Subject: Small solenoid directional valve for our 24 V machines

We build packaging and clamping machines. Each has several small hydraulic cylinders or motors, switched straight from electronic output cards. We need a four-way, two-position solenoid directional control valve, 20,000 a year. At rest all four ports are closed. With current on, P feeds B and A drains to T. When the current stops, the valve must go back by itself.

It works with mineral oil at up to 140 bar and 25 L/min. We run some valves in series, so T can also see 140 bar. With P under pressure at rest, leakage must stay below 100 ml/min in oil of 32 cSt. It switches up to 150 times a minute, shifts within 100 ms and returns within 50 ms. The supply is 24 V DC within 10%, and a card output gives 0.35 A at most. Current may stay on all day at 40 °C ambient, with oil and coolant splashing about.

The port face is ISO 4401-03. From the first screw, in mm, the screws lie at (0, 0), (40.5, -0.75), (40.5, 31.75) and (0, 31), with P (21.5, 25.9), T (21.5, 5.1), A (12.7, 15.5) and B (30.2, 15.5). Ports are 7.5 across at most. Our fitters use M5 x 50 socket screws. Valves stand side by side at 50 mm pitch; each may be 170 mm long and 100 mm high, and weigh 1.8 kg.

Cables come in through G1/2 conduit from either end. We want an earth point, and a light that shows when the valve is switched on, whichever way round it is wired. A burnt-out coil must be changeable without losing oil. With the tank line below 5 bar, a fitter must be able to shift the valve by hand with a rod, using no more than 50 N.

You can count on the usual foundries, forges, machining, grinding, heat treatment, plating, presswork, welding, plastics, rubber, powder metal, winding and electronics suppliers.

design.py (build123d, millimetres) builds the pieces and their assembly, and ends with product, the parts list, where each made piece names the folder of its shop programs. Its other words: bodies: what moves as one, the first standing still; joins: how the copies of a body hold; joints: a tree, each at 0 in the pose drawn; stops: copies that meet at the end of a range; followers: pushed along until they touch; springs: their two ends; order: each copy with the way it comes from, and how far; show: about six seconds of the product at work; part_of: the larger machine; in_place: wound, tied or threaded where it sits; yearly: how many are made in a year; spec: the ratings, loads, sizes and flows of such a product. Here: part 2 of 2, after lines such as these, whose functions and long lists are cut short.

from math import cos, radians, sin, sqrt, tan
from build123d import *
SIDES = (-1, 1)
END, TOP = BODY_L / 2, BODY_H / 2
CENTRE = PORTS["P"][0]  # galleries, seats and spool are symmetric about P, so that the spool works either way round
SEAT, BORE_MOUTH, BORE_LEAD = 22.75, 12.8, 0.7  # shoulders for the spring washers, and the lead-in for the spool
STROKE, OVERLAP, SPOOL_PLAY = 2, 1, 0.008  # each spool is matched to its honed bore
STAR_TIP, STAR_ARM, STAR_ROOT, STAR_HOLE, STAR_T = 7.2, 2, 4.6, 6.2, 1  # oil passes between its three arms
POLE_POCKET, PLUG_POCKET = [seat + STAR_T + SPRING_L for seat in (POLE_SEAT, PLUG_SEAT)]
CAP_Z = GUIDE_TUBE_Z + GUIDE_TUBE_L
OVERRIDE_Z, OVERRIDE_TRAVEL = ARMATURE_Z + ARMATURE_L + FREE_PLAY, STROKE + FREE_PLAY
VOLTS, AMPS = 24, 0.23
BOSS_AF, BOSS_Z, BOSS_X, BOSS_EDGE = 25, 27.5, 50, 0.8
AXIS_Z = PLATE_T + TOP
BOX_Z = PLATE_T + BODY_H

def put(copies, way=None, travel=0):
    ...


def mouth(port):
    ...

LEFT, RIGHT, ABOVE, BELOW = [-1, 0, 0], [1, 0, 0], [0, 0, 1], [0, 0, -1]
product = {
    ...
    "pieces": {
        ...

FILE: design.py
        "Lock washer": {"bought": "spring lock washer DIN 7980 M3", "material": "spring steel", "finish": "zinc steel", "grams": 0.1},
        "Box screw": {"bought": "ISO7045 M3x16"},
        "Earth spacer": {"bought": "spacer sleeve 8 x 4.3 x 4, nickel-plated brass", "material": "brass C360", "finish": "nickel", "grams": 1.2},
        "Earth washer": {"bought": "ISO7089 M4"},
        "Earth lock washer": {"bought": "spring lock washer DIN 7980 M4", "material": "spring steel", "finish": "zinc steel", "grams": 0.2},
        "Earth screw": {"bought": "ISO7045 M4x12"},
        "Board screw": {"bought": "TAPPING 2.9x9.5"},
        "Lid screw": {"bought": "TAPPING 2.9x9.5"},
    },
    # Armature, push pin, spool and far washer are loose and only push each other, and the shim floats in the bore
    "bodies": {"frame": ["Body-1"], "spool": ["Spool-1", "Spring washer-2", "Push pin-1", "Armature-1"], "override": ["Override pin-1", "Override ring-1"]},
    "joins": [
        ["Pole-1", "Gap ring-1", "braze"], ["Gap ring-1", "Guide tube-1", "braze"],  # with copper, over laps and shoulders; the empty tube is then ground and plated
        ["Guide tube-1", "Tube cap-1", "weld"],  # closes the tube behind the armature: laser with 309L wire, through the whole wall onto the spigot, with the cap in a cooled copper collet
        ["Winding-1", "Bobbin-1", "linked"], ["Coil tape-1", "Winding-1", "linked"],
        *[[pin, "Winding-1", "solder"] for pin in ("Coil pin-1", "Coil pin-2")],
        *[["Coil jacket-1", insert, "overmould"] for insert in ("Bobbin-1", "Winding-1", "Coil tape-1", "Yoke shell-1", "Yoke ring-1", "Yoke ring-2", "Coil pin-1", "Coil pin-2")],
        *[[socket, "Lamp board-1", "solder"] for socket in ("Coil socket-1", "Coil socket-2")],
        ["Lens-1", "Lid-1", "glue"],
        ["Dust cap-1", "Terminal box-1", "press"], ["Dust cap-2", "Terminal box-1", "press"], ["Shipping plate-1", "Body-1", "press"],
    ],
    "joints": [
        {"name": "override", "type": "slide", "on": "frame", "moves": "override", "at": [-END - CAP_Z, 0, AXIS_Z], "axis": RIGHT, "range": [0, OVERRIDE_TRAVEL]},
        {"name": "shift", "type": "slide", "on": "frame", "moves": "spool", "at": [0, 0, AXIS_Z], "axis": RIGHT, "range": [0, STROKE]},
    ],
    "followers": [{"joint": "shift", "between": ["Armature-1", "Override pin-1"], "toward": -1}],
    "stops": [
        {"joint": "shift", "at": 0, "between": ["Spring washer-2", "Body-1"]},
        {"joint": "shift", "at": STROKE, "between": ["Armature-1", "Shim-1"]},
        {"joint": "override", "at": 0, "between": ["Override pin-1", "Tube cap-1"]},
    ],
    "springs": [{"copy": "Spring-2", "from": ["spool", [CENTRE + SEAT + STAR_T, 0, AXIS_Z]], "to": ["frame", [END + PLUG_POCKET, 0, AXIS_Z]]}],
    "order": [
        put("Body-1"), put("Spool-1", RIGHT, 70), put("Spring washer-2", RIGHT, 20), put("Spring-2", RIGHT, 20),
        {"group": "plug", "steps": [put("End plug-1"), put("End ring-2", LEFT, 15)]}, put("@plug", RIGHT, 20),
        {"group": "tube", "steps": [
            {"group": "brazed", "steps": [put("Pole-1"), put("Gap ring-1", LEFT, 10), put("Guide tube-1", LEFT, 10)]}, put("@brazed"),
            put("Shim-1", LEFT, 40), put("Armature-1", LEFT, 35),
            {"group": "cap", "steps": [put("Override pin-1"), put("Override ring-1", LEFT, 10), put("Tube cap-1", LEFT, 25)]}, put("@cap", LEFT, 10),
            put("End ring-1", RIGHT, 15), put("Push pin-1", RIGHT, 40)]},
        put("Spring washer-1", LEFT, 20), put("Spring-1", LEFT, 20), put("@tube", LEFT, 20),
        put("Earth spacer-1", ABOVE, 10), put("Earth ring-1", ABOVE, 10), put("Terminal box-1", ABOVE, 20),
        put("Washer-1, Washer-2, Earth washer-1", ABOVE, 45), put("Lock washer-1, Lock washer-2, Earth lock washer-1", ABOVE, 45), put("Box screw-1, Box screw-2, Earth screw-1", ABOVE, 50),
        {"group": "board", "steps": [put("Lamp board-1"), put("Coil socket-1, Coil socket-2", BELOW, 10)]},
        put("@board", ABOVE, 45), put("Board screw-1, Board screw-2", ABOVE, 40),
        {"group": "coil", "steps": [
            put("Bobbin-1"), {"put": ["Winding-1"], "in_place": "wound"}, {"put": ["Coil tape-1"], "in_place": "wound"},
            {"put": ["Coil pin-1", "Coil pin-2"], "path": [[-25, 0, 0], [0, 0, 20]]},
            put("Yoke ring-1", RIGHT, 25), put("Yoke shell-1", LEFT, 50), put("Yoke ring-2", LEFT, 10),
            put("Coil jacket-1", LEFT, 50),  # it is moulded round these pieces, not slid on
            put("Coil ring-1, Pin ring-1, Pin ring-2", RIGHT, 20)]},
        put("@coil", LEFT, 85), put("Nut ring-1", LEFT, 30), put("Coil nut-1", LEFT, 30),
        put("Lid gasket-1", ABOVE, 10), {"group": "lid", "steps": [put("Lid-1"), put("Lens-1", BELOW, 10)]}, put("@lid", ABOVE, 30),
        put("Lid screw-1, Lid screw-2, Lid screw-3, Lid screw-4", ABOVE, 15),
        put("Dust cap-1", LEFT, 15), put("Dust cap-2", RIGHT, 15),
        put("Port ring-1, Port ring-2, Port ring-3, Port ring-4", BELOW, 10), put("Shipping plate-1", BELOW, 15),
    ],
    "show": [{"light": True, "seconds": 0.5}, {"move": {"shift": STROKE}, "seconds": 1}, {"light": False, "seconds": 1}, {"move": {"shift": 0}, "seconds": 1},
             {"move": {"override": OVERRIDE_TRAVEL}, "seconds": 1.5}, {"move": {"override": 0}, "seconds": 1}],
    "spec": {
        "volts": VOLTS, "watts": round(VOLTS * AMPS, 1), "grams": 1600,
        "work": [{"drive": "override", "by": "hand", "out": "shift", "travel": STROKE}],
        "mates": [["Body-1", "NG6 valve"], *[["Terminal box-1", "G1/2 port", [s * BOSS_X, 0, BOX_Z + BOSS_Z], [s, 0, 0]] for s in SIDES]],
        "loads": [{"in": "Body-1", "bar": 160}, {"in": "Gap ring-1", "bar": 157}, {"in": "Guide tube-1", "bar": 157}, {"joint": "override", "newtons": 200}],
        "flows": [{"of": "mineral oil", "bar": 160, "in": mouth(a), "out": mouth(b), "open": {"shift": STROKE}, "shut": {"shift": 0}, "bore": 4} for a, b in ("PB", "AT")],
    },
}
